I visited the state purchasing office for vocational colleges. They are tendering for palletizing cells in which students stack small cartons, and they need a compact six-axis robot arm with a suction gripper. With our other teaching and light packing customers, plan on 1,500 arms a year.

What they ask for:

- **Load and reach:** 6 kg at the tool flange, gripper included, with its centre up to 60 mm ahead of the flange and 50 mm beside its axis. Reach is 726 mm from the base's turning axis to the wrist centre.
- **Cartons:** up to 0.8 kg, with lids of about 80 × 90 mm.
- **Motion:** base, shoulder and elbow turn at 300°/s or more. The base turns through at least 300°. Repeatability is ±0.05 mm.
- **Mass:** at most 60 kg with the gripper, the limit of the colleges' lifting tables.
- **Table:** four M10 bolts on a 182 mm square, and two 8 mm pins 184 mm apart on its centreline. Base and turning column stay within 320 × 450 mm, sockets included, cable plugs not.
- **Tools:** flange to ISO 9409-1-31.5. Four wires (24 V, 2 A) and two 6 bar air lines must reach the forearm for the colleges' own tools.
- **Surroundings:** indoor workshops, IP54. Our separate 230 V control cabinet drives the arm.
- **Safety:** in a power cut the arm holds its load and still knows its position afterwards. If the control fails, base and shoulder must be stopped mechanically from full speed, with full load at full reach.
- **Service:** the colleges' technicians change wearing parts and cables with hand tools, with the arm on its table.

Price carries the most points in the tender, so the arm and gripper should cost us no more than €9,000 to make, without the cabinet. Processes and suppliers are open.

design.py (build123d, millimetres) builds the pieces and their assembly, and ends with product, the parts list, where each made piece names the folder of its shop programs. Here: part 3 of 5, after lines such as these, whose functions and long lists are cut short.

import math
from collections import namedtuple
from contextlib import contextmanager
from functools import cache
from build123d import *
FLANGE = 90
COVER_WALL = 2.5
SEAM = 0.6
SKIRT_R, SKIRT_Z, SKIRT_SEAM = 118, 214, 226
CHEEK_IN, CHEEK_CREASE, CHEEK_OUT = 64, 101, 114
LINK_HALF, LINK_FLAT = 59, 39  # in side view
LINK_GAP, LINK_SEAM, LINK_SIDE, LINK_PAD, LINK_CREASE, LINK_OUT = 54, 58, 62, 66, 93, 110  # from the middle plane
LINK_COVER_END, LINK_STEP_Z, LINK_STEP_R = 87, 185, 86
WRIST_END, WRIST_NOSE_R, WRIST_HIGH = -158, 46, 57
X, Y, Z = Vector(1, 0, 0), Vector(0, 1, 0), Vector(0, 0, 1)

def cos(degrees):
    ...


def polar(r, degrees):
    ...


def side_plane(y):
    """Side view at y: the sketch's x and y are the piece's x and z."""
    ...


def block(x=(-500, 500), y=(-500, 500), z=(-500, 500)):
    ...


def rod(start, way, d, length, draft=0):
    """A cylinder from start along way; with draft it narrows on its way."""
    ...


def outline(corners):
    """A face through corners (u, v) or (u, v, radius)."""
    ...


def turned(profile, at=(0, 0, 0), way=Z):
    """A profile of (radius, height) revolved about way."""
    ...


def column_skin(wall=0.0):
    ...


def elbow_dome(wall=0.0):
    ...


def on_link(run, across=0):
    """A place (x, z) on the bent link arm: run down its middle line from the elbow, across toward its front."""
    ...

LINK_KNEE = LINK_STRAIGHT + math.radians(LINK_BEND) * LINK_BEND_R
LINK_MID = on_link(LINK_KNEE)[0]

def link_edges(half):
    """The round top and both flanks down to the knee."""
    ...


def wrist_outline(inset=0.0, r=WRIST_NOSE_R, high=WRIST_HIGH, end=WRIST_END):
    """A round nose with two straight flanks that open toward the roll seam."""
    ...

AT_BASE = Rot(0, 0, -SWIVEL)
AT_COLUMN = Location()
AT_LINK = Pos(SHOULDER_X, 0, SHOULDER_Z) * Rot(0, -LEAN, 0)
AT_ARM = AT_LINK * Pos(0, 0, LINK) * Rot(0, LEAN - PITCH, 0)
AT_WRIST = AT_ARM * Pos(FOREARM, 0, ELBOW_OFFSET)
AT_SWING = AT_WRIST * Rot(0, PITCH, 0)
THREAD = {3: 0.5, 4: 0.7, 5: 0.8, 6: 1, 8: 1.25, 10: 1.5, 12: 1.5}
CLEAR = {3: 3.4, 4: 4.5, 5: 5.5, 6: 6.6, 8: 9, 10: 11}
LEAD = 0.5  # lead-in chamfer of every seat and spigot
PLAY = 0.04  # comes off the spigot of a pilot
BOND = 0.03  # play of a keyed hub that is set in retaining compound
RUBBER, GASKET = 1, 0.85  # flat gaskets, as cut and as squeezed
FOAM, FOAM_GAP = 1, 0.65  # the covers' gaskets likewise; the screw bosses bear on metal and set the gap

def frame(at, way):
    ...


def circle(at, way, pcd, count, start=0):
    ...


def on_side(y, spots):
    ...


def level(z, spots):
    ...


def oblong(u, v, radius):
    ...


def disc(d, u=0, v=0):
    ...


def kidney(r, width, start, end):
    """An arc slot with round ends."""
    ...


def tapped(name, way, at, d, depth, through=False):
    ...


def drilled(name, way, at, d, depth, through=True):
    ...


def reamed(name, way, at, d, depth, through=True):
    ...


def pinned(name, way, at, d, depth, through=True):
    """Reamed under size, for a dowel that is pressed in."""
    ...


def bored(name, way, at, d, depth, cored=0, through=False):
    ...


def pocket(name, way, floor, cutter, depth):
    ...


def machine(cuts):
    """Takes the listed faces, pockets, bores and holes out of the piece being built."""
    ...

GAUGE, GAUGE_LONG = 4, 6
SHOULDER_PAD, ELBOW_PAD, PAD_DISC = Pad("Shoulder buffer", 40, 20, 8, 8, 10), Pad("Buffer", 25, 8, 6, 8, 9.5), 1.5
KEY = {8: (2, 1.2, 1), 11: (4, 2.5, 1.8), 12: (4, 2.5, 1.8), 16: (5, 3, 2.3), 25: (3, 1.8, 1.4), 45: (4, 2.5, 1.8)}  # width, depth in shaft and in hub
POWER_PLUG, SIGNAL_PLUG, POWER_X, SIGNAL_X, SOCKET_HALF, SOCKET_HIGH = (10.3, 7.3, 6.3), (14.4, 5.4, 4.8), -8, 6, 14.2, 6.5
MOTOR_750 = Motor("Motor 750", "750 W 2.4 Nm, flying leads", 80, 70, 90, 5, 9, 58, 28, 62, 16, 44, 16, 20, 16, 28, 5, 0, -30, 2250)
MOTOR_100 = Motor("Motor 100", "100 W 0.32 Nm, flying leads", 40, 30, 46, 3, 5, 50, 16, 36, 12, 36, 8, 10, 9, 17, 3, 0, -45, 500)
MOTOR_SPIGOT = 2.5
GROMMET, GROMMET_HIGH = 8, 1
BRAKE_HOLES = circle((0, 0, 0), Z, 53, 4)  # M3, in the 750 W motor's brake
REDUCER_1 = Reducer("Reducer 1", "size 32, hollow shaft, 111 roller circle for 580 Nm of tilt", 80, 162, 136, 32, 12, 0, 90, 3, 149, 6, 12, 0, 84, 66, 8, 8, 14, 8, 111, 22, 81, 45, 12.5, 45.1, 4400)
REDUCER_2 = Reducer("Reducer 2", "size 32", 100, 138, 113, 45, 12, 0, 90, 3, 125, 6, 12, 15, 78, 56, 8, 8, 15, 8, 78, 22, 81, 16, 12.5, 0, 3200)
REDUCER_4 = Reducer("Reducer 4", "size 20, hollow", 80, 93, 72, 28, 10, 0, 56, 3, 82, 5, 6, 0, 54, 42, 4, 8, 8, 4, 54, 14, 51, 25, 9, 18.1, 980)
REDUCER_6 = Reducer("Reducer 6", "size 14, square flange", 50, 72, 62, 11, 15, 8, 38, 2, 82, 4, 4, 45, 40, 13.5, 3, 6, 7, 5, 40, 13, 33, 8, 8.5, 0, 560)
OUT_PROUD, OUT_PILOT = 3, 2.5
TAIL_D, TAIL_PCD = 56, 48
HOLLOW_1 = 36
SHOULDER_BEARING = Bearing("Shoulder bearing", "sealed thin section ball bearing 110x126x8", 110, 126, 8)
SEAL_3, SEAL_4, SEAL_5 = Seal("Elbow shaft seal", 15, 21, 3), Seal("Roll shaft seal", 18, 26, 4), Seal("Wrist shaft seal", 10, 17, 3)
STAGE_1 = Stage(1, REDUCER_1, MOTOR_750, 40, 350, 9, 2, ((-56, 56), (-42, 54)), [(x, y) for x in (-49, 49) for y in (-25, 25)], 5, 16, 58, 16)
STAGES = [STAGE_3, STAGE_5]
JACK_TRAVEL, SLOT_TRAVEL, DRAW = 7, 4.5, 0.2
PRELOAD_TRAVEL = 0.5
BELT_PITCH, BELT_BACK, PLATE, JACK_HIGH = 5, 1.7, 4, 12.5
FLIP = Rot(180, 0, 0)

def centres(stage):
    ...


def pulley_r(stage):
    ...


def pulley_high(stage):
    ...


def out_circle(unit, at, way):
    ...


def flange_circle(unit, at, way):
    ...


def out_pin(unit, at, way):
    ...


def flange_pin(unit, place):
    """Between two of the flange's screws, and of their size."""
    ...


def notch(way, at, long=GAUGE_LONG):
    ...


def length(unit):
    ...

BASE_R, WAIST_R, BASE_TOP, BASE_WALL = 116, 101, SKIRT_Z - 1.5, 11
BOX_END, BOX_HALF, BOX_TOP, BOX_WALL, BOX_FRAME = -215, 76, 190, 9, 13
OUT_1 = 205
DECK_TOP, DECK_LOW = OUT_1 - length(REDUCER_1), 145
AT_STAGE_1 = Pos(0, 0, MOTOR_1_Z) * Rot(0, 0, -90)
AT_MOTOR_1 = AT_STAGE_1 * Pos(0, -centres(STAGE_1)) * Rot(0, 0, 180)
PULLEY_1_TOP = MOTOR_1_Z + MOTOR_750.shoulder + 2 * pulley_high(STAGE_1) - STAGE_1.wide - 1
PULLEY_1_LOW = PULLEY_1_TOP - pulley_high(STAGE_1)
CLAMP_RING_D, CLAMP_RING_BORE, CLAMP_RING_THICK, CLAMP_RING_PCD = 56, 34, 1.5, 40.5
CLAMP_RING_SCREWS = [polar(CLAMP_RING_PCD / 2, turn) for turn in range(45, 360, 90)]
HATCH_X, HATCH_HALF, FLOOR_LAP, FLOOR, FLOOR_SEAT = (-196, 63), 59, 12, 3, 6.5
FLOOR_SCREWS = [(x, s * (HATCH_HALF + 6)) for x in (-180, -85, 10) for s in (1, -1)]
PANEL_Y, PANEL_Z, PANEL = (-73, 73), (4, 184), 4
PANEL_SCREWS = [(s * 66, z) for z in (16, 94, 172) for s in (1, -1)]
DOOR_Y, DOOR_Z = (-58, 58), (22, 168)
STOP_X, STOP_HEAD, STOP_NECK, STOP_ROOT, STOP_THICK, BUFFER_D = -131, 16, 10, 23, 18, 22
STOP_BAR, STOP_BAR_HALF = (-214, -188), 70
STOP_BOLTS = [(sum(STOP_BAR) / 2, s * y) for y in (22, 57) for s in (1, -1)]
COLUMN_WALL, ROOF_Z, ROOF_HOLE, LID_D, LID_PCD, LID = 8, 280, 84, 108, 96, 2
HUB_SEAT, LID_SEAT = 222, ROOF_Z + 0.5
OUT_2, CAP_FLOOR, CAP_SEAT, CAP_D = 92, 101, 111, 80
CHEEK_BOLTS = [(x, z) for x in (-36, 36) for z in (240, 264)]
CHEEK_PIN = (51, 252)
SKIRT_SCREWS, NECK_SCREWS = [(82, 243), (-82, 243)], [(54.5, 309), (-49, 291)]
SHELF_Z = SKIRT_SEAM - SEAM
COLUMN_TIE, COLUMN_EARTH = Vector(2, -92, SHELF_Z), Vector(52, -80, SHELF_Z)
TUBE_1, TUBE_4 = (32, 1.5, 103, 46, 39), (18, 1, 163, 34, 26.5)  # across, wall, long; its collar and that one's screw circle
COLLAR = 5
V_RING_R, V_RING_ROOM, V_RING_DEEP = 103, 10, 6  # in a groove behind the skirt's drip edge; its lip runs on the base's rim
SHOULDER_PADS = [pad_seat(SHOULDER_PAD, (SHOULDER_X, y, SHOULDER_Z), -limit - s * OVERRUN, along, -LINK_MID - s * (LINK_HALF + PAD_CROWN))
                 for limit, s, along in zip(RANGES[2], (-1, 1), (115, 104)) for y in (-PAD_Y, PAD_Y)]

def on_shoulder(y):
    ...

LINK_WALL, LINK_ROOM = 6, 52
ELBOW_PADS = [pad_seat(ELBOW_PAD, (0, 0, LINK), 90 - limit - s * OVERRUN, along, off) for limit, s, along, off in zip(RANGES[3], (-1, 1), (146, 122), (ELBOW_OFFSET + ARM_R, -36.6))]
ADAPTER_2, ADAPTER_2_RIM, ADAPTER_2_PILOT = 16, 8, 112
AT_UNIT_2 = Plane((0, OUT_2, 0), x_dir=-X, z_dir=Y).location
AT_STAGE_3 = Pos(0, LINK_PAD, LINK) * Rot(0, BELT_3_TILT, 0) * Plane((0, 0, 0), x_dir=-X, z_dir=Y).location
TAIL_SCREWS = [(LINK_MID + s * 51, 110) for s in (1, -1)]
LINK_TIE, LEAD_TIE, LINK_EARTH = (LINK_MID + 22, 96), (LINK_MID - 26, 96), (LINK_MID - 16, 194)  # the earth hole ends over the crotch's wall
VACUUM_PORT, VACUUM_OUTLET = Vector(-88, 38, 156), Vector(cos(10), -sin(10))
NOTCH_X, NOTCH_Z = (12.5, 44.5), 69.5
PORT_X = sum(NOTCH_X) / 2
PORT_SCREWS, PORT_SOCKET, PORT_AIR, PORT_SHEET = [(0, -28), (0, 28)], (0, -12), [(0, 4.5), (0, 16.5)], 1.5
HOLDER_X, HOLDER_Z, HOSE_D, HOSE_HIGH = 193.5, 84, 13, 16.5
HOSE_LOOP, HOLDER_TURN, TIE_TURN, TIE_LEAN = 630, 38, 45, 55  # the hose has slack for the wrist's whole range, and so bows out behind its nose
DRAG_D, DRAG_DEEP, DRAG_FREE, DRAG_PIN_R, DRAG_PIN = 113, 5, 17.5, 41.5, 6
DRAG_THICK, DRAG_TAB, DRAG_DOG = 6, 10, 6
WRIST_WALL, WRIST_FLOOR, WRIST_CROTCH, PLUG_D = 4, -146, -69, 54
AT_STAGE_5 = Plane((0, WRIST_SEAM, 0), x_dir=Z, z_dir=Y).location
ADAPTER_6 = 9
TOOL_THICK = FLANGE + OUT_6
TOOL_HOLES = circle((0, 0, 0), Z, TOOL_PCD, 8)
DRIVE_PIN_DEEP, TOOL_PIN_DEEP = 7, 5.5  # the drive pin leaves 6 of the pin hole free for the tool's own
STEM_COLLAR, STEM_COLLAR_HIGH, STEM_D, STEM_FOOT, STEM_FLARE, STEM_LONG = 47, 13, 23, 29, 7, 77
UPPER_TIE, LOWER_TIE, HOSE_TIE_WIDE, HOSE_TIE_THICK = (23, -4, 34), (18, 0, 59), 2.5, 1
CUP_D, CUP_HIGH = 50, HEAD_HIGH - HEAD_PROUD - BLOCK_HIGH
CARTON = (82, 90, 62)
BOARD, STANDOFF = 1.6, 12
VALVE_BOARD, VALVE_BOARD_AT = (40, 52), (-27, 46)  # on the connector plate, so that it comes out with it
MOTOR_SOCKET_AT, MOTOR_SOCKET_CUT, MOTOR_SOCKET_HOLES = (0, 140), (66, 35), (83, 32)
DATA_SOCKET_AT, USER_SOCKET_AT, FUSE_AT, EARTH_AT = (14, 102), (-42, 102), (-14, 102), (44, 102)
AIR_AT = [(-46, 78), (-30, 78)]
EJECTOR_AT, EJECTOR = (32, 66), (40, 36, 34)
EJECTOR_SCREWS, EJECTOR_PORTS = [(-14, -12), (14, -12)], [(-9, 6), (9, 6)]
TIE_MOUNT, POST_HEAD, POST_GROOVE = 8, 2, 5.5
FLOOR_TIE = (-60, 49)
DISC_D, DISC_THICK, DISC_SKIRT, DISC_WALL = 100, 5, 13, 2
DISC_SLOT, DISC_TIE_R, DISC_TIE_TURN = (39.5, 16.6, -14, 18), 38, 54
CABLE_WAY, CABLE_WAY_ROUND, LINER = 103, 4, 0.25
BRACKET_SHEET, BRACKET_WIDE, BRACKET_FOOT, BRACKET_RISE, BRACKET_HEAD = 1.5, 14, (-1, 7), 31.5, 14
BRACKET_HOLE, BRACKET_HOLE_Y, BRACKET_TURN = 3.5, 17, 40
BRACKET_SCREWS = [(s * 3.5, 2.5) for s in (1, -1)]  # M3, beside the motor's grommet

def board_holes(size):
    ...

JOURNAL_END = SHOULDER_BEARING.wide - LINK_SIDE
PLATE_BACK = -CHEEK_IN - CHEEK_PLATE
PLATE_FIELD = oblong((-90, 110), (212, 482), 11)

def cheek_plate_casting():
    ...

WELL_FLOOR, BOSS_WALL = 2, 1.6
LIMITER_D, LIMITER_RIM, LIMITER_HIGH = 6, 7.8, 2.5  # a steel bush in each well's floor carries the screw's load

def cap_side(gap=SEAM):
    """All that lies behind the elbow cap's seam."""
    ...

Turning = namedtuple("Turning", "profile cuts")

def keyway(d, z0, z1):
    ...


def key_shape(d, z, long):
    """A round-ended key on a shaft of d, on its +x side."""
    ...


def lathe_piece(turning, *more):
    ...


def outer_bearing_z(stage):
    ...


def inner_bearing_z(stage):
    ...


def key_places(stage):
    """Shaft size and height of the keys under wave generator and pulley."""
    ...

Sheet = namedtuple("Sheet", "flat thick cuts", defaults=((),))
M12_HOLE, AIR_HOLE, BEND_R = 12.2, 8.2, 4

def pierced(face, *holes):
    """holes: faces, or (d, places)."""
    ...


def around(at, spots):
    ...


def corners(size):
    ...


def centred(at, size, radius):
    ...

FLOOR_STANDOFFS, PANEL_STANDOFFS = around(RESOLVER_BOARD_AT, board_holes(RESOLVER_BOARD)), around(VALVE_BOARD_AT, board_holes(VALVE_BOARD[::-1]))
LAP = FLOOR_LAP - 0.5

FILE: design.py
FLOOR_PLATE = Sheet(pierced(oblong((HATCH_X[0] - LAP, HATCH_X[1] + LAP), (-HATCH_HALF - LAP, HATCH_HALF + LAP), 16), (CLEAR[4], FLOOR_SCREWS)), FLOOR,
                    [reamed("standoffs", Z, level(FLOOR, FLOOR_STANDOFFS), 4.2, FLOOR), tapped("tie mount", Z, level(FLOOR, [FLOOR_TIE]), 3, FLOOR, True)])
FLOOR_GASKET = Sheet(pierced(FLOOR_PLATE.flat, oblong(HATCH_X, (-HATCH_HALF, HATCH_HALF), 14)), RUBBER)
CONNECTOR_PLATE = Sheet(pierced(oblong(PANEL_Y, PANEL_Z, 8), (CLEAR[4], PANEL_SCREWS + around(EJECTOR_AT, EJECTOR_SCREWS)), centred(MOTOR_SOCKET_AT, MOTOR_SOCKET_CUT, 2),
                                (M12_HOLE, [DATA_SOCKET_AT, USER_SOCKET_AT, FUSE_AT, *around(EJECTOR_AT, EJECTOR_PORTS)]), (AIR_HOLE, AIR_AT)), PANEL,
                        [tapped("motor socket", Z, level(PANEL, around(MOTOR_SOCKET_AT, corners(MOTOR_SOCKET_HOLES))), 4, PANEL, True), tapped("earth stud", Z, level(PANEL, [EARTH_AT]), 4, PANEL, True),
                         reamed("standoffs", Z, level(PANEL, PANEL_STANDOFFS), 4.2, PANEL)])
PANEL_GASKET = Sheet(pierced(oblong(PANEL_Y, PANEL_Z, 8), (CLEAR[4], PANEL_SCREWS), oblong(DOOR_Y, DOOR_Z, 10)), RUBBER)
ROOF_LID = Sheet(pierced(disc(LID_D), (CLEAR[4], [(p.X, p.Y) for p in circle((0, 0, 0), Z, LID_PCD, 4, 45)])), LID)
ROOF_GASKET = Sheet(pierced(ROOF_LID.flat, disc(ROOF_HOLE)), RUBBER)
CLAMP_RING = Sheet(pierced(disc(CLAMP_RING_D), disc(CLAMP_RING_BORE), (CLEAR[3], CLAMP_RING_SCREWS)), CLAMP_RING_THICK)
LINK_FOAM = Sheet(centred((0, 0), (56, 110), 10), 4)
WRIST_FOAM = Sheet(centred((0, 0), (50, 54), 8), 3)
STOP_CAP = Sheet(pierced(disc(BUFFER_D), disc(STOP_HEAD + BOND), oblong((-BUFFER_D, 0), (-6.5, 6.5), 0)), STOP_THICK)
PORT_WIDE, PORT_LONG, PORT_LIP, PORT_LIP_WIDE = NOTCH_X[1] - NOTCH_X[0] - 0.6, 66, 5, 44
PORT_HALF = PORT_WIDE / 2 - 2 * PORT_SHEET
PORT_PLATE = Sheet(pierced(oblong((-PORT_HALF, PORT_HALF), (-PORT_LONG / 2, PORT_LONG / 2), 3), (CLEAR[3], PORT_SCREWS), (M12_HOLE, [PORT_SOCKET]), (AIR_HOLE, PORT_AIR)), PORT_SHEET)
PORT_GASKET = Sheet(pierced(centred((0, 0), (PORT_WIDE - 2, PORT_LONG + 1), 3), (CLEAR[3], PORT_SCREWS), oblong((-11, 11), (-23, 23.5), 6)), RUBBER)
SHOULDER_FOAM = 8


def cable_disc():
    rim, inside, hole = DISC_D / 2, DISC_D / 2 - DISC_WALL, MOTOR_750.cap_d / 2 + 0.25
    profile = [(inside + 1, -DISC_SKIRT), (rim, -DISC_SKIRT), (rim, DISC_THICK - 1), (rim - 1, DISC_THICK), (hole, DISC_THICK), (hole, 0), (inside, 0), (inside, 2 - DISC_SKIRT)]
    return Turning(profile, [
        pocket("harness slot", Z, Pos(0, 0, -0.5) * kidney(*DISC_SLOT), 10, DISC_THICK + 0.5),
        drilled("screws", Z, [p + Z * DISC_THICK for p in BRAKE_HOLES], CLEAR[3], DISC_THICK),
        drilled("tie", Z, level(DISC_THICK, [polar(DISC_TIE_R + s * 4.5, DISC_TIE_TURN) for s in (1, -1)]), 4.5, DISC_THICK),
    ])


def stop_arm():
    """Its stem tapers, so that it yields along its length."""
    (back, root), half = STOP_BAR, STOP_BAR_HALF
    side = [(STOP_X, STOP_NECK / 2), (root, STOP_ROOT / 2, 6), (root, half, 5), (back, half, 5)]
    shape = outline(side + [(c[0], -c[1], *c[2:]) for c in side[::-1]]) + disc(STOP_HEAD, STOP_X)
    return Sheet(pierced(shape.faces()[0], (CLEAR[8], STOP_BOLTS)), STOP_THICK)


def link_gasket():
    def rim(inset):
        half, end = LINK_HALF - inset, LINK_COVER_END + inset
        tail = [on_link(LINK_KNEE, -half), (LINK_MID - half, end), (LINK_MID + half, end), on_link(LINK_KNEE, half)]
        return Face(Wire([*link_edges(half), *Wire.make_polygon(tail, close=False).edges()]))

    return Sheet(pierced(rim(0), rim(COVER_WALL), (12.4, TAIL_SCREWS)), FOAM)


def wrist_gasket():
    def rim(inset):
        end, low = WRIST_END + inset, 36 - 0.25 * inset
        return (wrist_outline(inset, end=WRIST_END - 5) & outline([(end, -low), (end, low), (end + 18, low + 40), (60, 76), (60, -76), (end + 18, -low - 40)])).faces()[0]

    return Sheet(pierced(rim(0), rim(COVER_WALL)), FOAM)


@cache
def shoulder_gaskets():
    """A horseshoe round the cheek plate and a bow on the skirt; they are cut wide, and squeezed on edge by the cover."""
    inside, shelf, back = column_skin(0.3), SHELF_Z, -CHEEK_IN - SHOULDER_FOAM
    upright = side_plane(back).to_local_coords((inside & side_plane(back) * oblong((-130, 130), (shelf, 500), 0)).faces()[0])
    plate = side_plane(back).to_local_coords(Face((cheek_plate_casting() & side_plane(back) * PLATE_FIELD).faces()[0].outer_wire().offset_2d(-1.6)))
    horseshoe = pierced(upright, plate, oblong((-58, 58), (shelf - 1, 240), 0), (13.2, SKIRT_SCREWS))
    bow = pierced(disc(2 * (SKIRT_R - 2.6)), disc(2 * (SKIRT_R - 6.6)), oblong((-130, 130), (back, 130), 0))
    return Sheet(horseshoe, SHOULDER_FOAM), Sheet(bow, SHOULDER_FOAM)


def pulley_rim(stage):
    return Sheet(pierced(disc(2 * pulley_r(stage) + 5.6), (stage.motor.end_screw + 0.2, [(0, 0)])), stage.disc)


def motor_plate(stage):
    (x0, x1), (y0, y1) = stage.plate
    slots = [centred(p, (CLEAR[stage.screw], CLEAR[stage.screw] + SLOT_TRAVEL), CLEAR[stage.screw] / 2 - 0.05) for p in stage.clamps]
    return Sheet(pierced(oblong((x0, x1), (y0, y1), 5), (stage.motor.pilot + 0.3, [(0, 0)]), *slots), PLATE,
                 [tapped("motor screws", Z, circle((0, 0, PLATE), Z, stage.motor.pcd, 4, 45), stage.motor.screw, PLATE, True),
                  tapped("tension screw", Y, [(0, stage.tab + PLATE, JACK_HIGH)], 4, PLATE, True)])


TAB_WIDE, TAB_LONG = 16, 10


def lip(wide, y, thick, radius, long):
    """A flange bent up square from the edge at y."""
    section = Face(Wire.make_polygon([(-wide / 2, y, 0), (wide / 2, y, 0), (wide / 2, y, thick), (-wide / 2, y, thick)]))
    return Solid.revolve(section, 90, Axis((0, y, thick + radius), X)).fuse(block((-wide / 2, wide / 2), (y + radius, y + radius + thick), (thick + radius, thick + radius + long)))


def sheet_piece(sheet, *lips):
    with BuildPart() as piece:
        extrude(sheet.flat, sheet.thick, dir=Z)
        if lips:
            add(lips)
        machine(sheet.cuts)
    return piece.part


def drag_ring_flat():
    bore = 2 * DRAG_PIN_R + DRAG_PIN + 2
    room = pierced(disc(bore), oblong((-DRAG_TAB / 2, DRAG_TAB / 2), (-DRAG_D, 4 - DRAG_PIN_R), 1))
    return pierced(disc(DRAG_D - 0.5), room.fillet_2d(2, room.vertices().group_by(Axis.Y)[0]))


# The dog's top lies at z = 0, and the ring is milled down round it.
DRAG_RING_CUTS = [pocket("back", Z, Pos(0, 0, -DRAG_DOG) * pierced(disc(DRAG_D + 44), disc(30), oblong((-DRAG_TAB / 2, DRAG_TAB / 2), (-DRAG_D / 2 - 2, 6 - DRAG_PIN_R), 1)), 16, DRAG_DOG)]


def make_drag_ring():
    with BuildPart() as piece:
        extrude(drag_ring_flat(), DRAG_THICK + DRAG_DOG, dir=-Z)
        machine(DRAG_RING_CUTS)
    return piece.part


def make_motor_plate(stage):
    return sheet_piece(motor_plate(stage), lip(TAB_WIDE, stage.plate[1][1], PLATE, BEND_R, TAB_LONG))


def make_port_plate():
    return sheet_piece(PORT_PLATE, *(Rot(0, 0, turn) * lip(PORT_LIP_WIDE, PORT_HALF, PORT_SHEET, PORT_SHEET, PORT_LIP) for turn in (90, -90)))


def make_lead_bracket():
    t, half, (heel, toe) = BRACKET_SHEET, BRACKET_WIDE / 2, BRACKET_FOOT
    top = BRACKET_RISE + 4 * t
    foot = pierced(oblong((-half, half), BRACKET_FOOT, 0), (CLEAR[3], BRACKET_SCREWS))
    head = Plane((0, toe + t, top - 2 * t), x_dir=-X, z_dir=Y) * lip(BRACKET_WIDE, 0, t, t, BRACKET_HEAD)
    return sheet_piece(Sheet(foot, t, [drilled("tie", Z, [(0, BRACKET_HOLE_Y, top)], BRACKET_HOLE, t)]), lip(BRACKET_WIDE, toe, t, t, BRACKET_RISE), head)


def make_board(size):
    return sheet_piece(Sheet(pierced(centred((0, 0), size, 0), (3.2, board_holes(size))), BOARD))


# ---------------------------------------------------------------- bought drives
def thread(male, d, start, end, pitch=None):
    return {"male": male, "d": d, "pitch": pitch or THREAD[d], "from": list(Vector(start)), "to": list(Vector(end))}


def threads_of(cuts):
    return [thread(False, c.d, p, p - c.way * c.depth) for c in cuts if c.kind == "tap" for p in c.at]


def motor_end(m):
    return -m.stator - m.brake - m.cap


def socket_plane(m):
    """The mouths of a motor's power and resolver sockets lie in it, side by side."""
    return Plane((0, 21 * bool(m.bore), motor_end(m) - SOCKET_HIGH), x_dir=X, z_dir=-Z)


def grommet_plane(m):
    return Plane((0, m.side / 2 + GROMMET_HIGH, m.leads), x_dir=X, z_dir=Y)


def add_sockets(m):
    plane = socket_plane(m)
    add(plane * block((-SOCKET_HALF, SOCKET_HALF), (-5.5, 5.5), (-SOCKET_HIGH, 0)))
    add([plane * block((x - w / 2, x + w / 2), (-h / 2, h / 2), (-deep, 0)) for x, (w, h, deep) in ((POWER_X, POWER_PLUG), (SIGNAL_X, SIGNAL_PLUG))], mode=Mode.SUBTRACT)


def stator_cuts(m):
    holes = circle((0, 0, 0), Z, m.pcd, 4, 45)
    side = [tapped("bracket", Y, [(AT_MOTOR_6.inverse() * AT_BRACKET * Pos(p)).position for p in BRACKET_SCREWS], 3, 5)] if m is MOTOR_100 else []
    return [drilled("flange", Z, holes, CLEAR[m.screw], m.plate) if m.plate else tapped("face", Z, holes, m.screw, 9), *side]


def make_stator(m):
    half, corner = m.side / 2, m.side / 12
    with BuildPart() as piece:
        if m.plate:
            with BuildSketch():
                RectangleRounded(m.side, m.side, corner)
            extrude(amount=-m.stator)
            if m is MOTOR_750:
                chamfer(piece.edges().group_by(Axis.Z)[0], 4)
            with BuildSketch(Plane.XY.offset(-m.plate)):
                with PolarLocations(m.pcd / 2 + 0.6 * m.screw, 4, 45):
                    Circle(1.7 * m.screw)
            extrude(amount=-m.stator, mode=Mode.SUBTRACT)
        else:
            add(rod((0, 0, 0), -Z, m.side, m.stator))
        r = (m.pilot - PLAY) / 2
        add(turned([(0, 0), (r, 0), (r, MOTOR_SPIGOT - LEAD), (r - LEAD, MOTOR_SPIGOT), (0, MOTOR_SPIGOT)]))
        if m.leads:
            add(rod(grommet_plane(m).origin, -Y, GROMMET, GROMMET_HIGH))
        add([rod((0, 0, 5), -Z, m.collar + 0.06, 30), rod((0, 0, -13), -Z, 1.15 * half + 0.8, m.stator)], mode=Mode.SUBTRACT)
        machine(stator_cuts(m))
    return piece.part


def rotor_cuts(m):
    return [tapped("end", Z, [(0, 0, m.tip)], m.end_screw, 2.6 * m.end_screw)] if m.end_screw else []


def make_rotor(m):
    r, end, magnets, disc_z, tail = m.collar / 2, (m.shaft - BOND) / 2, 1.15 * m.side / 4, -m.stator - 4, motor_end(m) + 3
    with BuildPart() as piece:
        add(turned([(m.bore / 2, tail), (r, tail), (r, disc_z - 3), (magnets + 3, disc_z - 3), (magnets + 3, disc_z), (r, disc_z), (r, 2 - m.stator), (magnets, 2 - m.stator), (magnets, -13.1),
                    (r, -13.1), (r, m.shoulder), (end, m.shoulder), (end, m.tip - LEAD), (end - LEAD, m.tip), (m.bore / 2, m.tip)]))
        add(key_shape(m.shaft, (m.shoulder + m.tip) / 2, m.tip - m.shoulder - 2))
        machine(rotor_cuts(m))
    return piece.part


def brake_cuts(m):
    return [tapped("cable disc", -Z, [p - Z * (m.stator + m.brake) for p in BRAKE_HOLES], 3, 6)] if m is MOTOR_750 else []


def make_brake(m):
    r, hole, gap, top = m.brake_d / 2, m.collar / 2 + 0.03, 1.15 * m.side / 4 + 3.5, -m.stator
    return lathe_piece(Turning([(hole, top), (r, top), (r, top - m.brake), (hole, top - m.brake), (hole, top - 7.1), (gap, top - 7.1), (gap, top - 3.9), (hole, top - 3.9)], brake_cuts(m)))


def make_resolver(m):
    r, hole, top, end = m.cap_d / 2, m.collar / 2 + 0.3, -m.stator - m.brake, motor_end(m)
    with BuildPart() as piece:
        add(turned([(hole, top), (r, top), (r, end, 1.5), (m.bore / 2, end), (m.bore / 2, end + 2), (hole, end + 2)]))
        if not m.leads:
            add_sockets(m)
    return piece.part


RING_SCREWS = circle((0, 0, -OUT_PROUD), Z, 54, 12, 15) + circle((0, 0, -REDUCER_6.nose), Z, 70, 4, 71)


def housing_cuts(u):
    flange = drilled("flange", Z, flange_circle(u, (0, 0, -u.nose), Z), CLEAR[u.screw], u.flange)
    if not u.tail:
        return [flange, pinned("pin", Z, flange_pin(u, Pos(0, 0, -u.nose)), u.screw, u.flange)]
    return [flange, tapped("adapter", -Z, circle((0, 0, -length(u)), Z, TAIL_PCD, 4), 3, 8), tapped("bearing ring", Z, RING_SCREWS, 3, 9), notch(Z, (0, -u.pilot / 2 - 0.5, -OUT_PROUD))]


def raceway(u, play):
    r, mid, roller = (u.rollers - PLAY) / 2 + play, -(u.race + OUT_PROUD) / 2, u.rollers / 14
    return [(r, mid + roller), (r + roller, mid), (r, mid - roller)]


def make_reducer_housing(u):
    """Circular spline and the outer ring of the crossed roller bearing."""
    pilot, spigot, rim, end, inside = (u.pilot - PLAY) / 2, (u.spigot - PLAY) / 2, (TAIL_D - PLAY if u.tail else u.d) / 2, -length(u), (u.rollers - PLAY) / 2 + 0.05
    teeth, relief = u.cup / 2 + 0.1, max(u.cup, u.rollers) / 2 + 1
    with BuildPart() as piece:
        add(turned([(inside, -OUT_PROUD), (pilot - LEAD, -OUT_PROUD), (pilot, -OUT_PROUD - LEAD), (pilot, -u.nose), (rim, -u.nose), (rim, end), (spigot, end), (spigot, end - u.spigot_high + 0.3),
                    (spigot - 0.3, end - u.spigot_high), (teeth, end - u.spigot_high), (teeth, end + u.hub), (relief, end + u.hub), (relief, -u.race), (inside, -u.race), *raceway(u, 0.05)[::-1]]))
        if u is REDUCER_1:  # the hollow shaft's own bearing
            add(Pos(0, 0, end - u.spigot_high) * make_ring(u.shaft + 6.1, u.cup + 2, u.spigot_high - 0.1))
        if u.tail:
            with BuildSketch(Plane.XY.offset(-u.nose)):
                RectangleRounded(u.d, u.d, 7)
                Circle(rim - 1, mode=Mode.SUBTRACT)
            extrude(amount=-u.flange)
        machine(housing_cuts(u))
    return piece.part


def drive_pin(u):
    at, depth = (TOOL_HOLES[:1], DRIVE_PIN_DEEP) if u.tail else (out_pin(u, (0, 0, 0), Z), 1.25 * u.pin)
    return pinned("drive pin", Z, at, u.pin, depth, False)


def output_cuts(u):
    cuts = [tapped("output", Z, out_circle(u, (0, 0, 0), Z), u.out_screw, u.out_depth)]
    cuts += [bored("input bearing", Z, [(0, 0, 0)], s.inner.d + 0.01, s.inner.wide + s.spring + PRELOAD_TRAVEL) for s in STAGES if s.reducer is u]
    return cuts + [drive_pin(u)]


def make_reducer_output(u):
    """Flexspline cup and the inner ring of the crossed roller bearing."""
    r, ring, cup = (u.out - PLAY) / 2, (u.rollers - PLAY) / 2, u.cup / 2
    step = [(r, -OUT_PROUD), (ring, -OUT_PROUD)] * (ring > r)
    return lathe_piece(Turning([(u.centre / 2, 0), (r - LEAD, 0), (r, -LEAD), *step, *raceway(u, 0), (ring, -u.race - 0.3), (cup, -u.race - 0.3), (cup, -length(u)), (cup - 0.8, -length(u)),
                                (cup - 0.8, -u.race - 1.3), (u.centre / 2, -u.race - 1.3)], output_cuts(u)))


def wave_generator_cuts(u):
    return [tapped("clamp ring", -Z, level(PULLEY_1_LOW + DRAW - OUT_1, CLAMP_RING_SCREWS), 3, 6)] if u is REDUCER_1 else []


def make_wave_generator(u):
    end, r = -length(u), u.cup / 2 - 0.85
    with BuildPart() as piece:
        add(turned([(0, end), (r, end), (r, end + u.hub - LEAD), (r - LEAD, end + u.hub), (0, end + u.hub)]))
        if u is REDUCER_1:  # the hollow shaft runs through the unit, which seals it at both ends
            top, high = PULLEY_1_TOP - OUT_1, pulley_high(STAGE_1)
            add([rod((0, 0, end), -Z, u.shaft + 6, end - top), rod((0, 0, -2), -Z, u.shaft - BOND, high - DRAW - top - 2), key_shape(u.shaft, top - high / 2, high - 2.2)])
            add(rod((0, 0, end - u.spigot_high - 0.1), -Z, u.shaft + 12, 3))
            add(rod((0, 0, 0), -Z, HOLLOW_1, 100), mode=Mode.SUBTRACT)
        else:
            add([rod((0, 0, 0), -Z, u.shaft, 100), keyway(u.shaft, end, 0)], mode=Mode.SUBTRACT)
        if u is REDUCER_4:  # a collar takes the seal on the cable tube
            add(turned([(u.shaft / 2, 0), (SEAL_4.d / 2 + 3, 0), (SEAL_4.d / 2 + 3, SEAL_4.wide + 1.5), (SEAL_4.d / 2 + LEAD, SEAL_4.wide + 1.5), (SEAL_4.d / 2, SEAL_4.wide + 1), (SEAL_4.d / 2, 1), (u.shaft / 2, 1)],
                       (0, 0, end + u.hub)))
        machine(wave_generator_cuts(u))
    return piece.part


def make_belt(stage):
    r, span = pulley_r(stage), centres(stage)
    with BuildPart() as piece:
        with BuildSketch():
            with Locations((0, -span / 2)):
                SlotCenterToCenter(span, 2 * (r + BELT_BACK), rotation=90)
                SlotCenterToCenter(span, 2 * r + 0.04, rotation=90, mode=Mode.SUBTRACT)
                with GridLocations(2 * r - 1.2, BELT_PITCH, 2, int(span / BELT_PITCH) - 4):
                    Circle(1.45)
        extrude(amount=stage.wide)
    return piece.part


# ---------------------------------------------------------------- standard parts
HEADS = {3: (5.5, 2.5), 4: (7, 3), 5: (8.5, 4), 6: (10, 5), 8: (13, 6)}
WASHERS = {4: (4.3, 9, 0.8), 5: (5.3, 10, 1), 6: (6.4, 12, 1.6), 8: (8.4, 16, 1.6)}  # 300 HV


def hexagon(flats, z0, z1):
    return Solid.extrude(Face(Wire.make_polygon(circle((0, 0, z0), Z, flats / cos(30), 6))), Z * (z1 - z0))


def shank(d, long):
    tip = min(0.12 * d, 0.6)
    return [(0, -long), (d / 2 - tip, -long), (d / 2, tip - long), (d / 2, 0)]


def make_screw(d, long):
    r, key = HEADS[d][0] / 2, HEADS[d][1]
    return lathe_piece(Turning([*shank(d, long), (r, 0), (r, 0.9 * d), (0.9 * r, d), (0, d)], []), hexagon(key, 0.45 * d, d))


def make_button_screw(d, long):
    (r, key), high = {3: (2.85, 2), 4: (3.8, 2.5), 5: (4.75, 3), 8: (7, 5)}[d], 0.55 * d
    return lathe_piece(Turning([*shank(d, long), (r, 0), (r, 0.15 * high), (0.9 * r, 0.4 * high), (0.42 * r, high), (0, high)], []), hexagon(key, 0.4 * high, high))


def make_set_screw():
    return lathe_piece(Turning([*shank(4, 4), (0, 0)], []), hexagon(2, -1.5, 0))


def make_hex_screw(long):
    with BuildPart() as piece:
        add([turned([*shank(4, long), (0, 0)]), hexagon(7, 0, 2.8)])
    return piece.part


def make_nut(d, flats, high):
    with BuildPart() as piece:
        add(hexagon(flats, 0, high))
        Hole(d / 2)
    return piece.part


def make_ring(bore, d, high):
    with BuildPart() as piece:
        with BuildSketch():
            Circle(d / 2)
            Circle(bore / 2, mode=Mode.SUBTRACT)
        extrude(amount=high)
    return piece.part


def pin_profile(d, long):
    return [(0, 0), (d / 2 - LEAD, 0), (d / 2, LEAD), (d / 2, long - LEAD), (d / 2 - LEAD, long), (0, long)]


def make_pin(d, long):
    return lathe_piece(Turning(pin_profile(d, long), []))


def make_o_ring(bore, cord):
    with BuildPart() as piece:
        Torus((bore + cord) / 2, cord / 2)
    return piece.part


def ball_track(b, play):
    r, mid, ball = b.bore / 2 + 0.16 * (b.d - b.bore) + play, b.wide / 2, b.wide / 4
    return [(r, 0), (r, mid - ball), (r + ball, mid), (r, mid + ball), (r, b.wide)]


def make_inner_ring(b):
    return lathe_piece(Turning([(b.bore / 2, 0), *ball_track(b, 0), (b.bore / 2, b.wide)], []))


def make_outer_ring(b):
    return lathe_piece(Turning([(b.d / 2, 0), (b.d / 2, b.wide), *ball_track(b, 0.05)[::-1]], []))


def make_key(stage):
    with BuildPart() as piece:
        add(key_shape(stage.motor.shaft, 0, stage.key))
    return piece.part


def make_fork_plug():
    """Its barb springs out behind the wall."""
    r = PLUG_D / 2
    return lathe_piece(Turning([(0, 1.5), (r + 2, 1.5), (r + 2, 0), (r, 0), (r, -5), (r + 1.5, -5), (r - 1, -7.5), (r - 2.5, -7.5), (r - 2.5, -0.5), (0, -0.5)], []))


def make_tube_bush(tube):
    r, inside = tube[0] / 2 - 0.2, tube[0] / 2 - tube[1]
    barbs = [corner for z in (1.5, 3.5) for corner in ((inside, z), (inside + 0.25, z), (inside, z + 1.5))]
    return lathe_piece(Turning([(inside - 0.8, -2, 1), (r, -2), (r, 0), (inside, 0), *barbs, (inside - 0.3, 6), (inside - 0.8, 6)], []))


def make_end_bush(tube):
    """It grips the tube's outside, and leaves the whole bore to the plugs."""
    r, inside = tube[0] / 2, tube[0] / 2 - tube[1]
    return lathe_piece(Turning([(inside, -3, 2), (r + 1.5, -3), (r + 1.5, 6), (r - 0.15, 6), (r - 0.15, 0), (inside, 0)], []))


def make_cap_tape():
    """Foam tape on the elbow cap's edge."""
    with BuildPart() as piece:
        add(elbow_dome() & cap_side(SEAM - 0.9))
        add([elbow_dome(COVER_WALL), cap_side()], mode=Mode.SUBTRACT)
    return piece.part


def make_cable_way_liner():
    """Glide tape in the cheek plate's bore and over its rounded edge, which lies at z = 0."""
    r, bend, low = CABLE_WAY / 2, CABLE_WAY_ROUND, PLATE_BACK - JOURNAL_END + LEAD
    return lathe_piece(Turning([(r, low), (r, 0, bend), (r + bend + 1, 0), (r + bend + 1, LINER), (r - LINER, LINER, bend + LINER), (r - LINER, low)], []))


def make_shaft_seal(seal):
    """Its back lies on z = 0, and its lip points up, toward the grease."""
    r, rim, high = seal.bore / 2 - 0.05, seal.d / 2 + 0.05, seal.wide
    return lathe_piece(Turning([(r + 0.6, 0), (rim, 0), (rim, high), (rim - 1, high), (rim - 1, 1), (r + 1.3, 1), (r + 0.8, high - 0.5), (r, high - 0.5), (r, high - 1.2)], []))


def make_v_ring():
    """As fitted: stretched on the column, its back at z = 0, its lip pressed on the base's rim."""
    r, low = V_RING_R - 0.1, BASE_TOP - SKIRT_Z - V_RING_DEEP - 0.1
    return lathe_piece(Turning([(r, 0), (r + 5, 0), (r + 6.5, -4.5), (r + 2, -4.5), (r + 6.8, low + 0.8), (r + 6.3, low), (r, -5.5)], []))


def make_buffer_pad(pad):
    return lathe_piece(Turning([(0, 0), (pad.d / 2, 0), (pad.d / 2, pad.high, 2), (0, pad.high)], []), rod((0, 0, 0), Z, pad.d - 2, PAD_DISC))


def make_buffer_stud(pad):
    return lathe_piece(Turning([*shank(pad.stud, pad.stud_long), (pad.d / 2 - 1, 0), (pad.d / 2 - 1, PAD_DISC), (0, PAD_DISC)], []))


def make_pull_dowel(d, long, screw):
    return lathe_piece(Turning(pin_profile(d, long), [tapped("puller", Z, [(0, 0, long)], screw, 1.5 * screw)]))


def make_limiter():
    bore, r, rim = CLEAR[4] / 2, LIMITER_D / 2, LIMITER_RIM / 2
    return lathe_piece(Turning([(bore, 0), (r, 0), (r, WELL_FLOOR), (rim, WELL_FLOOR), (rim, LIMITER_HIGH), (bore, LIMITER_HIGH)], []))


def make_gauge_plug():
    r = GAUGE / 2
    return lathe_piece(Turning([(0, -5), (r - 0.2, -5), (r + 0.1, -4), (r + 0.1, 0), (r + 2, 0), (r + 2, 2, 0.8), (0, 2)], []))


# ---------------------------------------------------------------- bought fittings; a panel's outer face lies at z = 0
SOCKET_MOUTH, SOCKET_BACK, AIR_BACK, FUSE_BACK, INSERT_BACK = 8, 12, 14, 34, 14
CONTACTS = [(8 * (i - 3), 5 * (j - 2.5)) for i in range(7) for j in range(6)] + [(29, 0)]  # the last is the earth contact, which closes first


M12_CONTACTS = circle((0, 0, 0), Z, 5, 4, 45)
M12_HEADER = block((-5.1, 5.1), (-2.4, 2.4), (-SOCKET_BACK, 5 - SOCKET_BACK))


def make_m12_socket(coding):
    """Male, to IEC 61076-2-101. The user inlet is A-coded, with a key and four pins; the data inlet B-coded, with a keyway and five. Neither takes the other's cable."""
    with BuildPart() as piece:
        add([rod((0, 0, -SOCKET_BACK), Z, 12, SOCKET_BACK + 14), hexagon(16, 0, 4)])
        add(rod((0, 0, 7), Z, 8.3, 8), mode=Mode.SUBTRACT)
        add([rod(p + Z * 7, Z, 1, 6) for p in M12_CONTACTS])
        if coding == "A":
            add(block((-0.6, 0.6), (3.2, 5), (7, 14)))
            add(M12_HEADER, mode=Mode.SUBTRACT)
        else:
            add(rod((0, 0, 7), Z, 1, 6))
            add(block((-0.9, 0.9), (3.2, 5), (7, 14)), mode=Mode.SUBTRACT)
    return piece.part


def make_user_socket():
    """Female, as it is the live side; its back takes a plug."""
    with BuildPart() as piece:
        add([rod((0, 0, 0), -Z, 12, SOCKET_BACK), hexagon(16, 0, 4), rod((0, 0, 0), Z, 15, SOCKET_MOUTH)])
        add([Pos(0, 0, 1) * make_ring(8, 12, SOCKET_MOUTH), M12_HEADER, *(rod(p + Z * 2, Z, 1.1, 6) for p in M12_CONTACTS)], mode=Mode.SUBTRACT)
    return piece.part


def make_socket_cap():
    with BuildPart() as piece:
        add(turned([(4.3, -6), (6, -6), (6, 0), (7.5, 0), (7.5, 7), (4.5, 8), (4, 10.5, 1), (0, 10.5), (0, 1), (4.3, 1)]))
        add([rod(p, Z, 1, 8) for p in circle((0, 0, 1), Z, 15.2, 24)], mode=Mode.SUBTRACT)
    return piece.part


def make_air_bulkhead():
    with BuildPart() as piece:
        add([rod((0, 0, -AIR_BACK), Z, 8, AIR_BACK + 9), hexagon(10, 0, 5)])
        Hole(1.5)
    return piece.part


def make_vacuum_elbow():
    with BuildPart() as piece:
        add([rod((0, 0, -LINK_WALL - 2), Z, 10, LINK_WALL + 16), hexagon(13, 0, 3), rod((0, 0, 9), VACUUM_OUTLET, 9, 14)])
        add([rod((0, 0, 10), -Z, 3, 30), rod((0, 0, 9), VACUUM_OUTLET, 3.2, 20)], mode=Mode.SUBTRACT)
    return piece.part


def make_hose_nipple():
    with BuildPart() as piece:
        add([rod((0, 0, -3.5), Z, 5, 9.5), hexagon(7, 0, 2.5)])
        Hole(1.25)
    return piece.part


def make_fuse_holder():
    with BuildPart() as piece:
        add([rod((0, 0, 0), -Z, 12, 12), rod((0, 0, -12), -Z, 10, FUSE_BACK - 12), rod((0, 0, 0), Z, 15, 3)])
        add([rod((0, 0, 3), -Z, 9, 9), rod((0, 0, -5), -Z, 5.3, 20)], mode=Mode.SUBTRACT)
    return piece.part


def make_fuse_cap():
    with BuildPart() as piece:
        add([rod((0, 0, -5), Z, 9, 8), rod((0, 0, 3), Z, 12, 4)])
        add(block((-7, 7), (-0.6, 0.6), (5, 8)), mode=Mode.SUBTRACT)
    return piece.part


def make_motor_socket():
    """Bulkhead housing of a heavy-duty connector, size 10 B."""
    with BuildPart() as piece:
        with BuildSketch():
            RectangleRounded(93, 43, 4)
            with Locations(corners(MOTOR_SOCKET_HOLES)):
                Circle(CLEAR[4] / 2, mode=Mode.SUBTRACT)
        extrude(amount=4)
        with BuildSketch():
            RectangleRounded(73, 43, 5)
        extrude(amount=28)
        add([rod((x, -26, 16), Y, 6, 52) for x in (-20, 20)])
        with BuildSketch():
            RectangleRounded(64, 34, 2)
        extrude(amount=28, mode=Mode.SUBTRACT)
    return piece.part


def make_motor_insert():
    """Male, as the robot is the load: the cabinet's live cable ends in sockets."""
    with BuildPart() as piece:
        with BuildSketch(Plane.XY.offset(-INSERT_BACK)):
            RectangleRounded(64, 34, 2)
        extrude(amount=INSERT_BACK + 26)
        with BuildSketch(Plane.XY.offset(26)):
            RectangleRounded(61.6, 31.6, 1)
        extrude(amount=-10, mode=Mode.SUBTRACT)
        *poles, earth = level(16, CONTACTS)
        add([*(rod(p, Z, 1.6, 7) for p in poles), rod(earth, Z, 2, 9.5)])
    return piece.part


EJECTOR_CUTS = [tapped("screws", Z, level(0, EJECTOR_SCREWS), 4, 8)]


def make_ejector():
    """Air inlet and silencer stand out through the plate; vacuum port and socket are at the back."""
    with BuildPart() as piece:
        with BuildSketch():
            RectangleRounded(*EJECTOR[:2], 2)
        extrude(amount=-EJECTOR[2])
        add([rod(p, Z, 11, 16) for p in level(0, EJECTOR_PORTS)])
        add([*(rod(p, -Z, 4, 26) for p in level(16, EJECTOR_PORTS)), rod((*EJECTOR_PORTS[0], -8), X, 2, 18), rod((0, EJECTOR_PORTS[0][1], -8), -Z, 2.5, 30)], mode=Mode.SUBTRACT)
        add(block((-6.2, 6.2), (-11.5, -6.5), (-EJECTOR[2], 5 - EJECTOR[2])), mode=Mode.SUBTRACT)
        machine(EJECTOR_CUTS)
    return piece.part


def make_tie_mount():
    with BuildPart() as piece:
        with BuildSketch():
            RectangleRounded(15, 12, 2)
        extrude(amount=TIE_MOUNT)
        add([rod((0, 0, 0), Z, 4.3, 3), rod((0, 0, 3), Z, 8, TIE_MOUNT), block((-2, 2), z=(5.4, 6.8))], mode=Mode.SUBTRACT)
    return piece.part

def make_hose_holder():
    """A clip with a lid on a foot whose ends are toothed, to gang with others."""
    with BuildPart() as piece:
        add([block((-6, 6), (-8, 8), (0, 9)), block((-5.5, 5.5), (-9.5, 9.5), (0, HOSE_HIGH + 9.5))])
        add([block((-8.5, 8.5), (-8, 8), (z, z + 1.8)) for z in (0, 3.6, 7.2)])
        add([rod((-12, 0, HOSE_HIGH), X, HOSE_D, 24), rod((0, 0, 0), Z, 4.3, 3), rod((0, 0, 3), Z, 8, 30)], mode=Mode.SUBTRACT)
    return piece.part


def make_hose_tie(off=0):
    """A strap round the stem. The lower takes in the conduit, off from the axis; a second tie holds it on the head of the upper."""
    with BuildPart() as piece:
        with BuildSketch():
            Circle(STEM_D / 2)
            if off:
                with Locations((off, 0)):
                    Circle(HOSE_D / 2)
                sine = (STEM_D - HOSE_D) / 2 / off
                touch = [(x + d / 2 * sine, d / 2 * (1 - sine**2) ** 0.5) for x, d in ((off, HOSE_D), (0, STEM_D))]
                Polygon(*touch, *((x, -y) for x, y in touch[::-1]), align=None)
            inside = faces()[0]
            offset(amount=HOSE_TIE_THICK)
            with PolarLocations(STEM_D / 2 + 2.2, 1, 90 if off else 0):
                Rectangle(4, 4.5)
            add(inside, mode=Mode.SUBTRACT)
        extrude(amount=HOSE_TIE_WIDE / 2, both=True)
    return piece.part


def make_suction_cup():
    """As the vacuum has drawn it in; let go, it stands 4 out of the head."""
    r, low = CUP_D / 2, CUP_HIGH
    folds = [(r - 8, low - 22), (r - 3, low - 18), (r - 8, low - 14), (r - 2, low - 10), (r - 8, low - 6), (r, low)]
    return lathe_piece(Turning([(4, low - 24), (r - 8, low - 24), *folds, *((u - 2, v) for u, v in folds[::-1]), (4, low - 22)], []))


def make_cup_nipple():
    with BuildPart() as piece:
        add([rod((0, 0, -4), Z, 6, 4), hexagon(8, 0, CUP_HIGH - 24), rod((0, 0, CUP_HIGH - 25), Z, 11, 1), rod((0, 0, CUP_HIGH - 24), Z, 8, 3)])
        Hole(1.5)
    return piece.part


def make_carton():
    wide, long, high = CARTON
    with BuildPart() as piece:
        Box(*CARTON, align=(Align.CENTER, Align.CENTER, Align.MIN))
        fillet(piece.edges(), 1.5)
        add(block((1.2 - wide / 2, wide / 2 - 1.2), (1.2 - long / 2, long / 2 - 1.2), (1.2, high - 1.2)), mode=Mode.SUBTRACT)
        add([block((x - 6.5, x + 6.5), (0, long), (high - 17, high - 9)) for x in (-25, 25)], mode=Mode.SUBTRACT)
        lid, flap = block((3 - wide / 2, wide / 2 - 2), (long / 2 - 0.6, long), (1.8, 3.3)), block((-wide, 0.6 - wide / 2), (long / 2 - 4, long / 2 - 2.5), (2, high - 2))
        add([lid, flap], mode=Mode.SUBTRACT)
    return piece.part


# ---------------------------------------------------------------- assembly: each fit() places copies, gives them to a body, and is a step of the order
# Screws are set in medium threadlocker, and those of the reducers are class 12.9. Those of the covers and the suction head go in dry, as threadlocker cracks their plastic.
PLACES, BODIES, JOINS, ORDER, HOLDS, EARTHS = {}, {"base": []}, [], [], {}, {}
benches = [ORDER]


def point(place, *at):
    return list((place * Pos(*at)).position)


def heading(place, way):
    return list((place * Pos(way)).position - place.position)


def spot(place, at, way=Z):
    return place * frame(at, way).location


def name_copy(piece, body, place):
    PLACES.setdefault(piece, []).append(place)
    BODIES.setdefault(body, []).append(f"{piece}-{len(PLACES[piece])}")
    return BODIES[body][-1]


def step(names, way, travel=260, **how):
    benches[-1].append({"put": names, **(how or ({"from": way, "travel": travel} if benches[-1] else {}))})
    return names


def fit(piece, body, places, way=Z, join=None, **how):
    """way: where it comes from, in its own coordinates. join: (copy, kind)."""
    places = places if isinstance(places, list) else [places]
    names = step([name_copy(piece, body, p) for p in places], heading(places[0], way), **how)
    JOINS.extend([name, *join] for name in names if join)
    return names[0]


def screw(size, body, place, points, way, kind="Screw", **how):
    return fit(f"{kind} {size}", body, [spot(place, p, way) for p in points], **how)


@contextmanager
def on_bench(name, way):
    benches.append([])
    yield
    steps = benches.pop()
    benches[-1].append({"group": name, "steps": steps})
    step([f"@{name}"], way, 300)


def fit_motor(m, body, axis, place):
    parts = (("stator", body), ("rotor", f"rotor {axis}"), ("brake", body), ("resolver", body))
    MOTOR_AT[axis] = (m, place, step([name_copy(f"{m.name} {part}", on, place) for part, on in parts], heading(place, -Z)))
    return MOTOR_AT[axis][2][1]


def fit_reducer(u, place, housing, output, wave, output_place=None, rim=0):
    """With its two dowels. rim: of the adapter, which the flange's dowel passes."""
    output_place = output_place or place
    parts = [("housing", housing, place), ("output", output, output_place)] + [("wave generator", wave, place)] * bool(wave)
    names, hole = step([name_copy(f"{u.name} {part}", on, at) for part, on, at in parts], heading(place, Z)), drive_pin(u)
    fit_pin(f"{u.pin}x{2 * u.pin}", output, output_place, hole.at, Z, hole.depth, names[1])
    if not u.tail:
        z, way = (-u.nose, Z) if any(s.reducer is u for s in STAGES) else (-length(u), -Z)
        fit_pin(f"{u.screw}x{2 * u.screw + rim}", housing, place, flange_pin(u, Pos(0, 0, z)), way, u.screw, names[0])
    return names


def fit_bearing(b, place, outer, inner, way, housing, by="press"):
    names = step([name_copy(f"{b.name} outer", outer, place), name_copy(f"{b.name} inner", inner, place)], heading(place, way))
    JOINS.extend([[names[0], housing, by]] if housing else [])
    return names[1]


def fit_pin(size, body, place, points, way, depth, into, kind="Pin"):
    return fit(f"{kind} {size}", body, [spot(place, Vector(p) - way * depth, way) for p in points], join=(into, "press"))


def screw_on_washers(d, long, body, place, points, way):
    fit(f"Washer M{d}", body, [spot(place, p, way) for p in points])
    screw(f"M{d}x{long}", body, place, [Vector(p) + way * WASHERS[d][2] for p in points], way)


def fit_post(post, long, body, place):
    name = fit(post.name, body, place)
    screw(f"M{post.screw}x{long}", body, place, [(0, 0, post.long)], Z)
    return name


def fit_cover(piece, body, place, cover, size, lining=None):
    """lining: a piece that is stuck into the cover, its place, and where it comes from."""
    with on_bench(piece.lower(), heading(place, cover.way)):
        shell = fit(piece, body, place)
        fit("Compression limiter", body, [spot(place, p, cover.way) for p in cover.seats], join=(shell, "press"))
        if lining:
            fit(lining[0], body, *lining[1:], (shell, "glue"))
    screw(size, body, place, [p + cover.way * LIMITER_HIGH for p in cover.seats], cover.way)


MOTOR_AT = {}
AT_FLOOR = AT_BASE * Pos(0, 0, FLOOR_SEAT - GASKET - FLOOR)
AT_PANEL = AT_BASE * Plane((BOX_END - GASKET, 0, 0), x_dir=-Y, z_dir=-X).location
AT_VALVES = AT_PANEL * Pos(*VALVE_BOARD_AT, PANEL - STANDOFF) * FLIP * Rot(0, 0, 90)
AT_PORTS = AT_ARM * Pos(PORT_X, 0, NOTCH_Z + GASKET)
AT_HOLDER = AT_ARM * Pos(HOLDER_X, 0, HOLDER_Z) * Rot(0, 0, HOLDER_TURN)
AT_VACUUM = AT_LINK * Plane(VACUUM_PORT, x_dir=Y, z_dir=-X).location
AT_BELT_3, AT_BELT_5 = AT_LINK * AT_STAGE_3, AT_WRIST * AT_STAGE_5
AT_TOOL = AT_SWING * Pos(0, 0, -FLANGE) * FLIP
AT_BLOCK = AT_TOOL * Pos(0, 0, STEM_LONG)
AT_DISC = AT_LINK * side_plane(OUT_2 - length(REDUCER_2) - ADAPTER_2 - MOTOR_750.stator - MOTOR_750.brake).location
AT_MOTOR_6 = AT_TOOL * Pos(0, 0, -TOOL_THICK - length(REDUCER_6) - ADAPTER_6)
AT_BRACKET = AT_SWING * Plane((0, -MOTOR_100.side / 2, 0), x_dir=-X, z_dir=-Y).location * Rot(0, 0, BRACKET_TURN)


def build_axis_1():
    unit, motor, m, stage = AT_BASE * Pos(0, 0, OUT_1), AT_BASE * AT_MOTOR_1, MOTOR_750, STAGE_1
    top = m.shoulder + pulley_high(stage)
    fit("Base", "base", AT_BASE)
    fit("O-ring 90x1.5", "base", AT_BASE * Pos(0, 0, DECK_TOP - 0.6))
    with on_bench("reducer 1", list(Z)):
        *_, wave = fit_reducer(REDUCER_1, unit, "base", "column", "input 1", Pos(0, 0, OUT_1))
        fit("Base input pulley", "input 1", AT_BASE * Pos(0, 0, PULLEY_1_TOP) * FLIP, join=(wave, "glue"))
        fit("Base clamp ring", "input 1", AT_BASE * Pos(0, 0, PULLEY_1_LOW) * FLIP)
        screw("M3x6", "input 1", AT_BASE, level(PULLEY_1_LOW - CLAMP_RING_THICK, CLAMP_RING_SCREWS), -Z, "Button screw")
    screw("M6x25", "base", unit, flange_circle(REDUCER_1, (0, 0, -REDUCER_1.nose), Z), Z)
    with on_bench("motor 1", list(-Z)):
        fit("Base motor plate", "base", motor)
        fit("Nut M4", "base", spot(motor, (0, stage.tab + PLATE, JACK_HIGH), Y))
        screw(f"M4x{stage.jack}", "base", motor, [(0, stage.tab - JACK_TRAVEL + stage.jack, JACK_HIGH)], Y, "Tension screw")
        rotor = fit_motor(m, "base", 1, motor)
        screw("M5x14", "base", motor, circle((0, 0, -m.plate), Z, m.pcd, 4, 45), -Z)
        fit("Base motor pulley", "rotor 1", motor * Pos(0, 0, m.shoulder), join=(rotor, "glue"))
        fit("Base belt", "base", AT_BASE * AT_STAGE_1 * Pos(0, 0, top - stage.wide - 0.5))
        fit("Base pulley rim", "rotor 1", motor * Pos(0, 0, top))
        screw("M5x12", "rotor 1", motor, [(0, 0, top + stage.disc)], Z, "Button screw")
    screw_on_washers(stage.screw, stage.clamp, "base", motor, level(0, stage.clamps), -Z)
    with on_bench("column", list(Z)):
        column = fit("Column", "column", AT_COLUMN)
        fit("V-ring", "column", Pos(0, 0, SKIRT_Z + V_RING_DEEP), -Z, (column, "press"))
        fit_pads(SHOULDER_PAD, "column", AT_COLUMN, SHOULDER_PADS)
    screw_on_washers(8, 30, "column", AT_COLUMN, out_circle(REDUCER_1, (0, 0, HUB_SEAT), Z), Z)
    with on_bench("stop arm", list(Z)):
        arm = fit("Stop arm", "base", AT_BASE * Pos(0, 0, BASE_TOP))
        fit("Buffer", "base", AT_BASE * Pos(STOP_X, 0, BASE_TOP), join=(arm, "glue"))
    screw("M8x35", "base", AT_BASE, level(BASE_TOP + STOP_THICK, STOP_BOLTS), Z)
    fit_tube("Base", TUBE_1, "column", Pos(0, 0, HUB_SEAT))
    fit("Roof gasket", "column", Pos(0, 0, LID_SEAT))
    fit("Roof lid", "column", Pos(0, 0, LID_SEAT + GASKET))
    screw("M4x8", "column", AT_COLUMN, circle((0, 0, LID_SEAT + GASKET + LID), Z, LID_PCD, 4, 45), Z, "Button screw")


def fit_pads(pad, body, place, seats):
    for at in (place * s.location for s in seats):
        step([name_copy(f"{pad.name} stud", body, at), name_copy(f"{pad.name} pad", body, at)], heading(at, Z), 60)


def fit_tube(name, tube, body, place):
    with on_bench(f"{name.lower()} tube", heading(place, Z)):
        collar = fit(f"{name} tube collar", body, place)
        fit(f"{name} cable tube", body, place * Pos(0, 0, 3 - tube[2]), -Z, (collar, "glue"))
    screw("M3x10", body, place, circle((0, 0, COLLAR), Z, tube[4], 2), Z)
    fit(f"{name} tube bush", body, place * Pos(0, 0, 3 - tube[2]), -Z, (f"{name} cable tube-1", "press"))


def build_axis_2():
    unit = AT_LINK * AT_UNIT_2
    adapter = unit * Pos(0, 0, -length(REDUCER_2))
    motor = adapter * Pos(0, 0, -ADAPTER_2)
    with on_bench("link arm", list(-Y)):
        fit("Link arm", "link arm", AT_LINK)
        with on_bench("motor 2", list(Y)):
            fit("Shoulder adapter", "link arm", adapter)
            fit("O-ring 70x1.5", "link arm", motor * Pos(0, 0, 0.6), -Z)
            fit_motor(MOTOR_750, "link arm", 2, motor)
            screw("M5x16", "link arm", motor, circle((0, 0, -MOTOR_750.plate), Z, MOTOR_750.pcd, 4, 45), -Z)
            fit("Reducer 2 wave generator", "rotor 2", unit)
            fit("End washer M5", "rotor 2", adapter * Pos(0, 0, REDUCER_2.hub))
            screw("M5x12", "rotor 2", adapter, [(0, 0, REDUCER_2.hub + 2)], Z)
        fit("O-ring 90x1.5", "link arm", adapter * Pos(0, 0, -0.6))
        with on_bench("reducer 2", list(Y)):
            fit_reducer(REDUCER_2, unit, "link arm", "column", None, spot(AT_COLUMN, on_shoulder(OUT_2), Y), ADAPTER_2_RIM)
        screw("M6x30", "link arm", unit, flange_circle(REDUCER_2, (0, 0, -REDUCER_2.nose), Z), Z)
        fit_bearing(SHOULDER_BEARING, spot(AT_LINK, (0, -LINK_SIDE, 0), Y), "link arm", "column", -Z, "Link arm-1", "glue")
        fit("Vacuum elbow", "link arm", AT_VACUUM)
        fit_pads(ELBOW_PAD, "link arm", AT_LINK, ELBOW_PADS)
    screw_on_washers(8, 25, "column", AT_COLUMN, out_circle(REDUCER_2, on_shoulder(CAP_FLOOR), Y), Y)
    fit_pin("8x20", "column", AT_COLUMN, on_side(-CHEEK_IN, [CHEEK_PIN]), -Y, 10, "Column-1")
    with on_bench("cheek plate", list(-Y)):
        plate = fit("Cheek plate", "column", AT_COLUMN)
        fit("Cable way liner", "column", spot(AT_COLUMN, on_shoulder(PLATE_BACK), -Y), join=(plate, "glue"))
    screw("M8x25", "column", AT_COLUMN, on_side(PLATE_BACK, CHEEK_BOLTS), -Y, "Button screw")
    HOLDS["disc"] = fit("Cable disc", "link arm", AT_DISC)
    screw("M3x10", "link arm", AT_DISC, [p + Z * DISC_THICK for p in BRAKE_HOLES], Z, "Button screw")
    fit_tie_mount("column", "column", AT_COLUMN * Pos(COLUMN_TIE))
    fit_earth("column", "column", AT_COLUMN * Pos(COLUMN_EARTH))
    fit_earth("link", "link arm", spot(AT_LINK, on_side(-LINK_PAD, [LINK_EARTH])[0], -Y))


def build_fork_joint(stage, t, name, fork, inner, at_fork, at_inner, at_stage, sizes):
    """A link between two cheeks: reducer and input shaft on the far side, trunnion and mastering hole on the near side."""
    (fork_body, fork_copy, side), (inner_body, floor) = fork, inner
    u, shaft = stage.reducer, f"input {stage.axis}"
    with on_bench(f"reducer {stage.axis}", list(Y)):
        *_, wave = fit_reducer(u, at_stage * Pos(0, 0, -u.nose) * FLIP, fork_body, inner_body, shaft, spot(at_inner, (0, side - u.nose, 0), -Y))
        with on_bench(f"input shaft {stage.axis}", list(Y)):
            cover = fit(f"{name} input cover", fork_body, at_stage)
            neck = fit_bearing(stage.outer, at_stage * Pos(0, 0, outer_bearing_z(stage)), fork_body, shaft, -Z, cover)
            spindle = fit(f"{name} input shaft", shaft, at_stage, -Z, (neck, "press"))  # a sleeve in the seal's bore backs the inner ring
            fit_key(stage, 0, at_stage)
            fit(f"O-ring {u.spigot}x1", fork_body, at_stage * Pos(0, 0, u.flange + 0.4), -Z)
        journal = fit_bearing(stage.inner, at_stage * Pos(0, 0, inner_bearing_z(stage)), inner_body, shaft, -Z, None)  # the shaft's free end stands on the anvil
        fit(f"{name} wave washer", inner_body, at_stage * Pos(0, 0, -u.nose), -Z)
    JOINS.extend([[spindle, wave, "glue"], [journal, spindle, "press"]])
    seats, out = out_circle(u, (0, floor, 0), Y), heading(at_inner, -12 * Y)
    for p in seats:
        fit(f"Washer M{u.out_screw}", inner_body, spot(at_inner, p, -Y), path=[out, heading(at_inner, (floor * Y - p) / 4), heading(at_inner, -150 * Y)])
    screw(f"M{u.out_screw}x{sizes['output']}", inner_body, at_inner, [p - Y * WASHERS[u.out_screw][2] for p in seats], -Y)
    fit(stage.seal.name, fork_body, at_stage * Pos(0, 0, outer_bearing_z(stage) + stage.outer.wide + 0.2 + stage.seal.wide) * FLIP, -Z, (cover, "press"))
    screw(sizes["flange"], fork_body, at_stage, flange_circle(u, (0, 0, u.flange + stage.rim), Z), Z)
    fit(t.name, fork_body, spot(at_fork, (0, -side, 0), -Y))
    screw(sizes["trunnion"], fork_body, at_fork, circle((0, -side - t.thick, 0), Y, t.pcd, 4, 45), -Y)
    fit("Gauge plug", fork_body, spot(at_fork, (0, -side, sizes["gauge"]), -Y), join=(fork_copy, "press"))


def fit_key(stage, which, at_stage):
    d, z = key_places(stage)[which]
    fit(f"Key {KEY[d][0]}x{stage.key}", f"input {stage.axis}", at_stage * Pos((d - stage.motor.shaft) / 2, 0, z), X)  # shut in by the hub
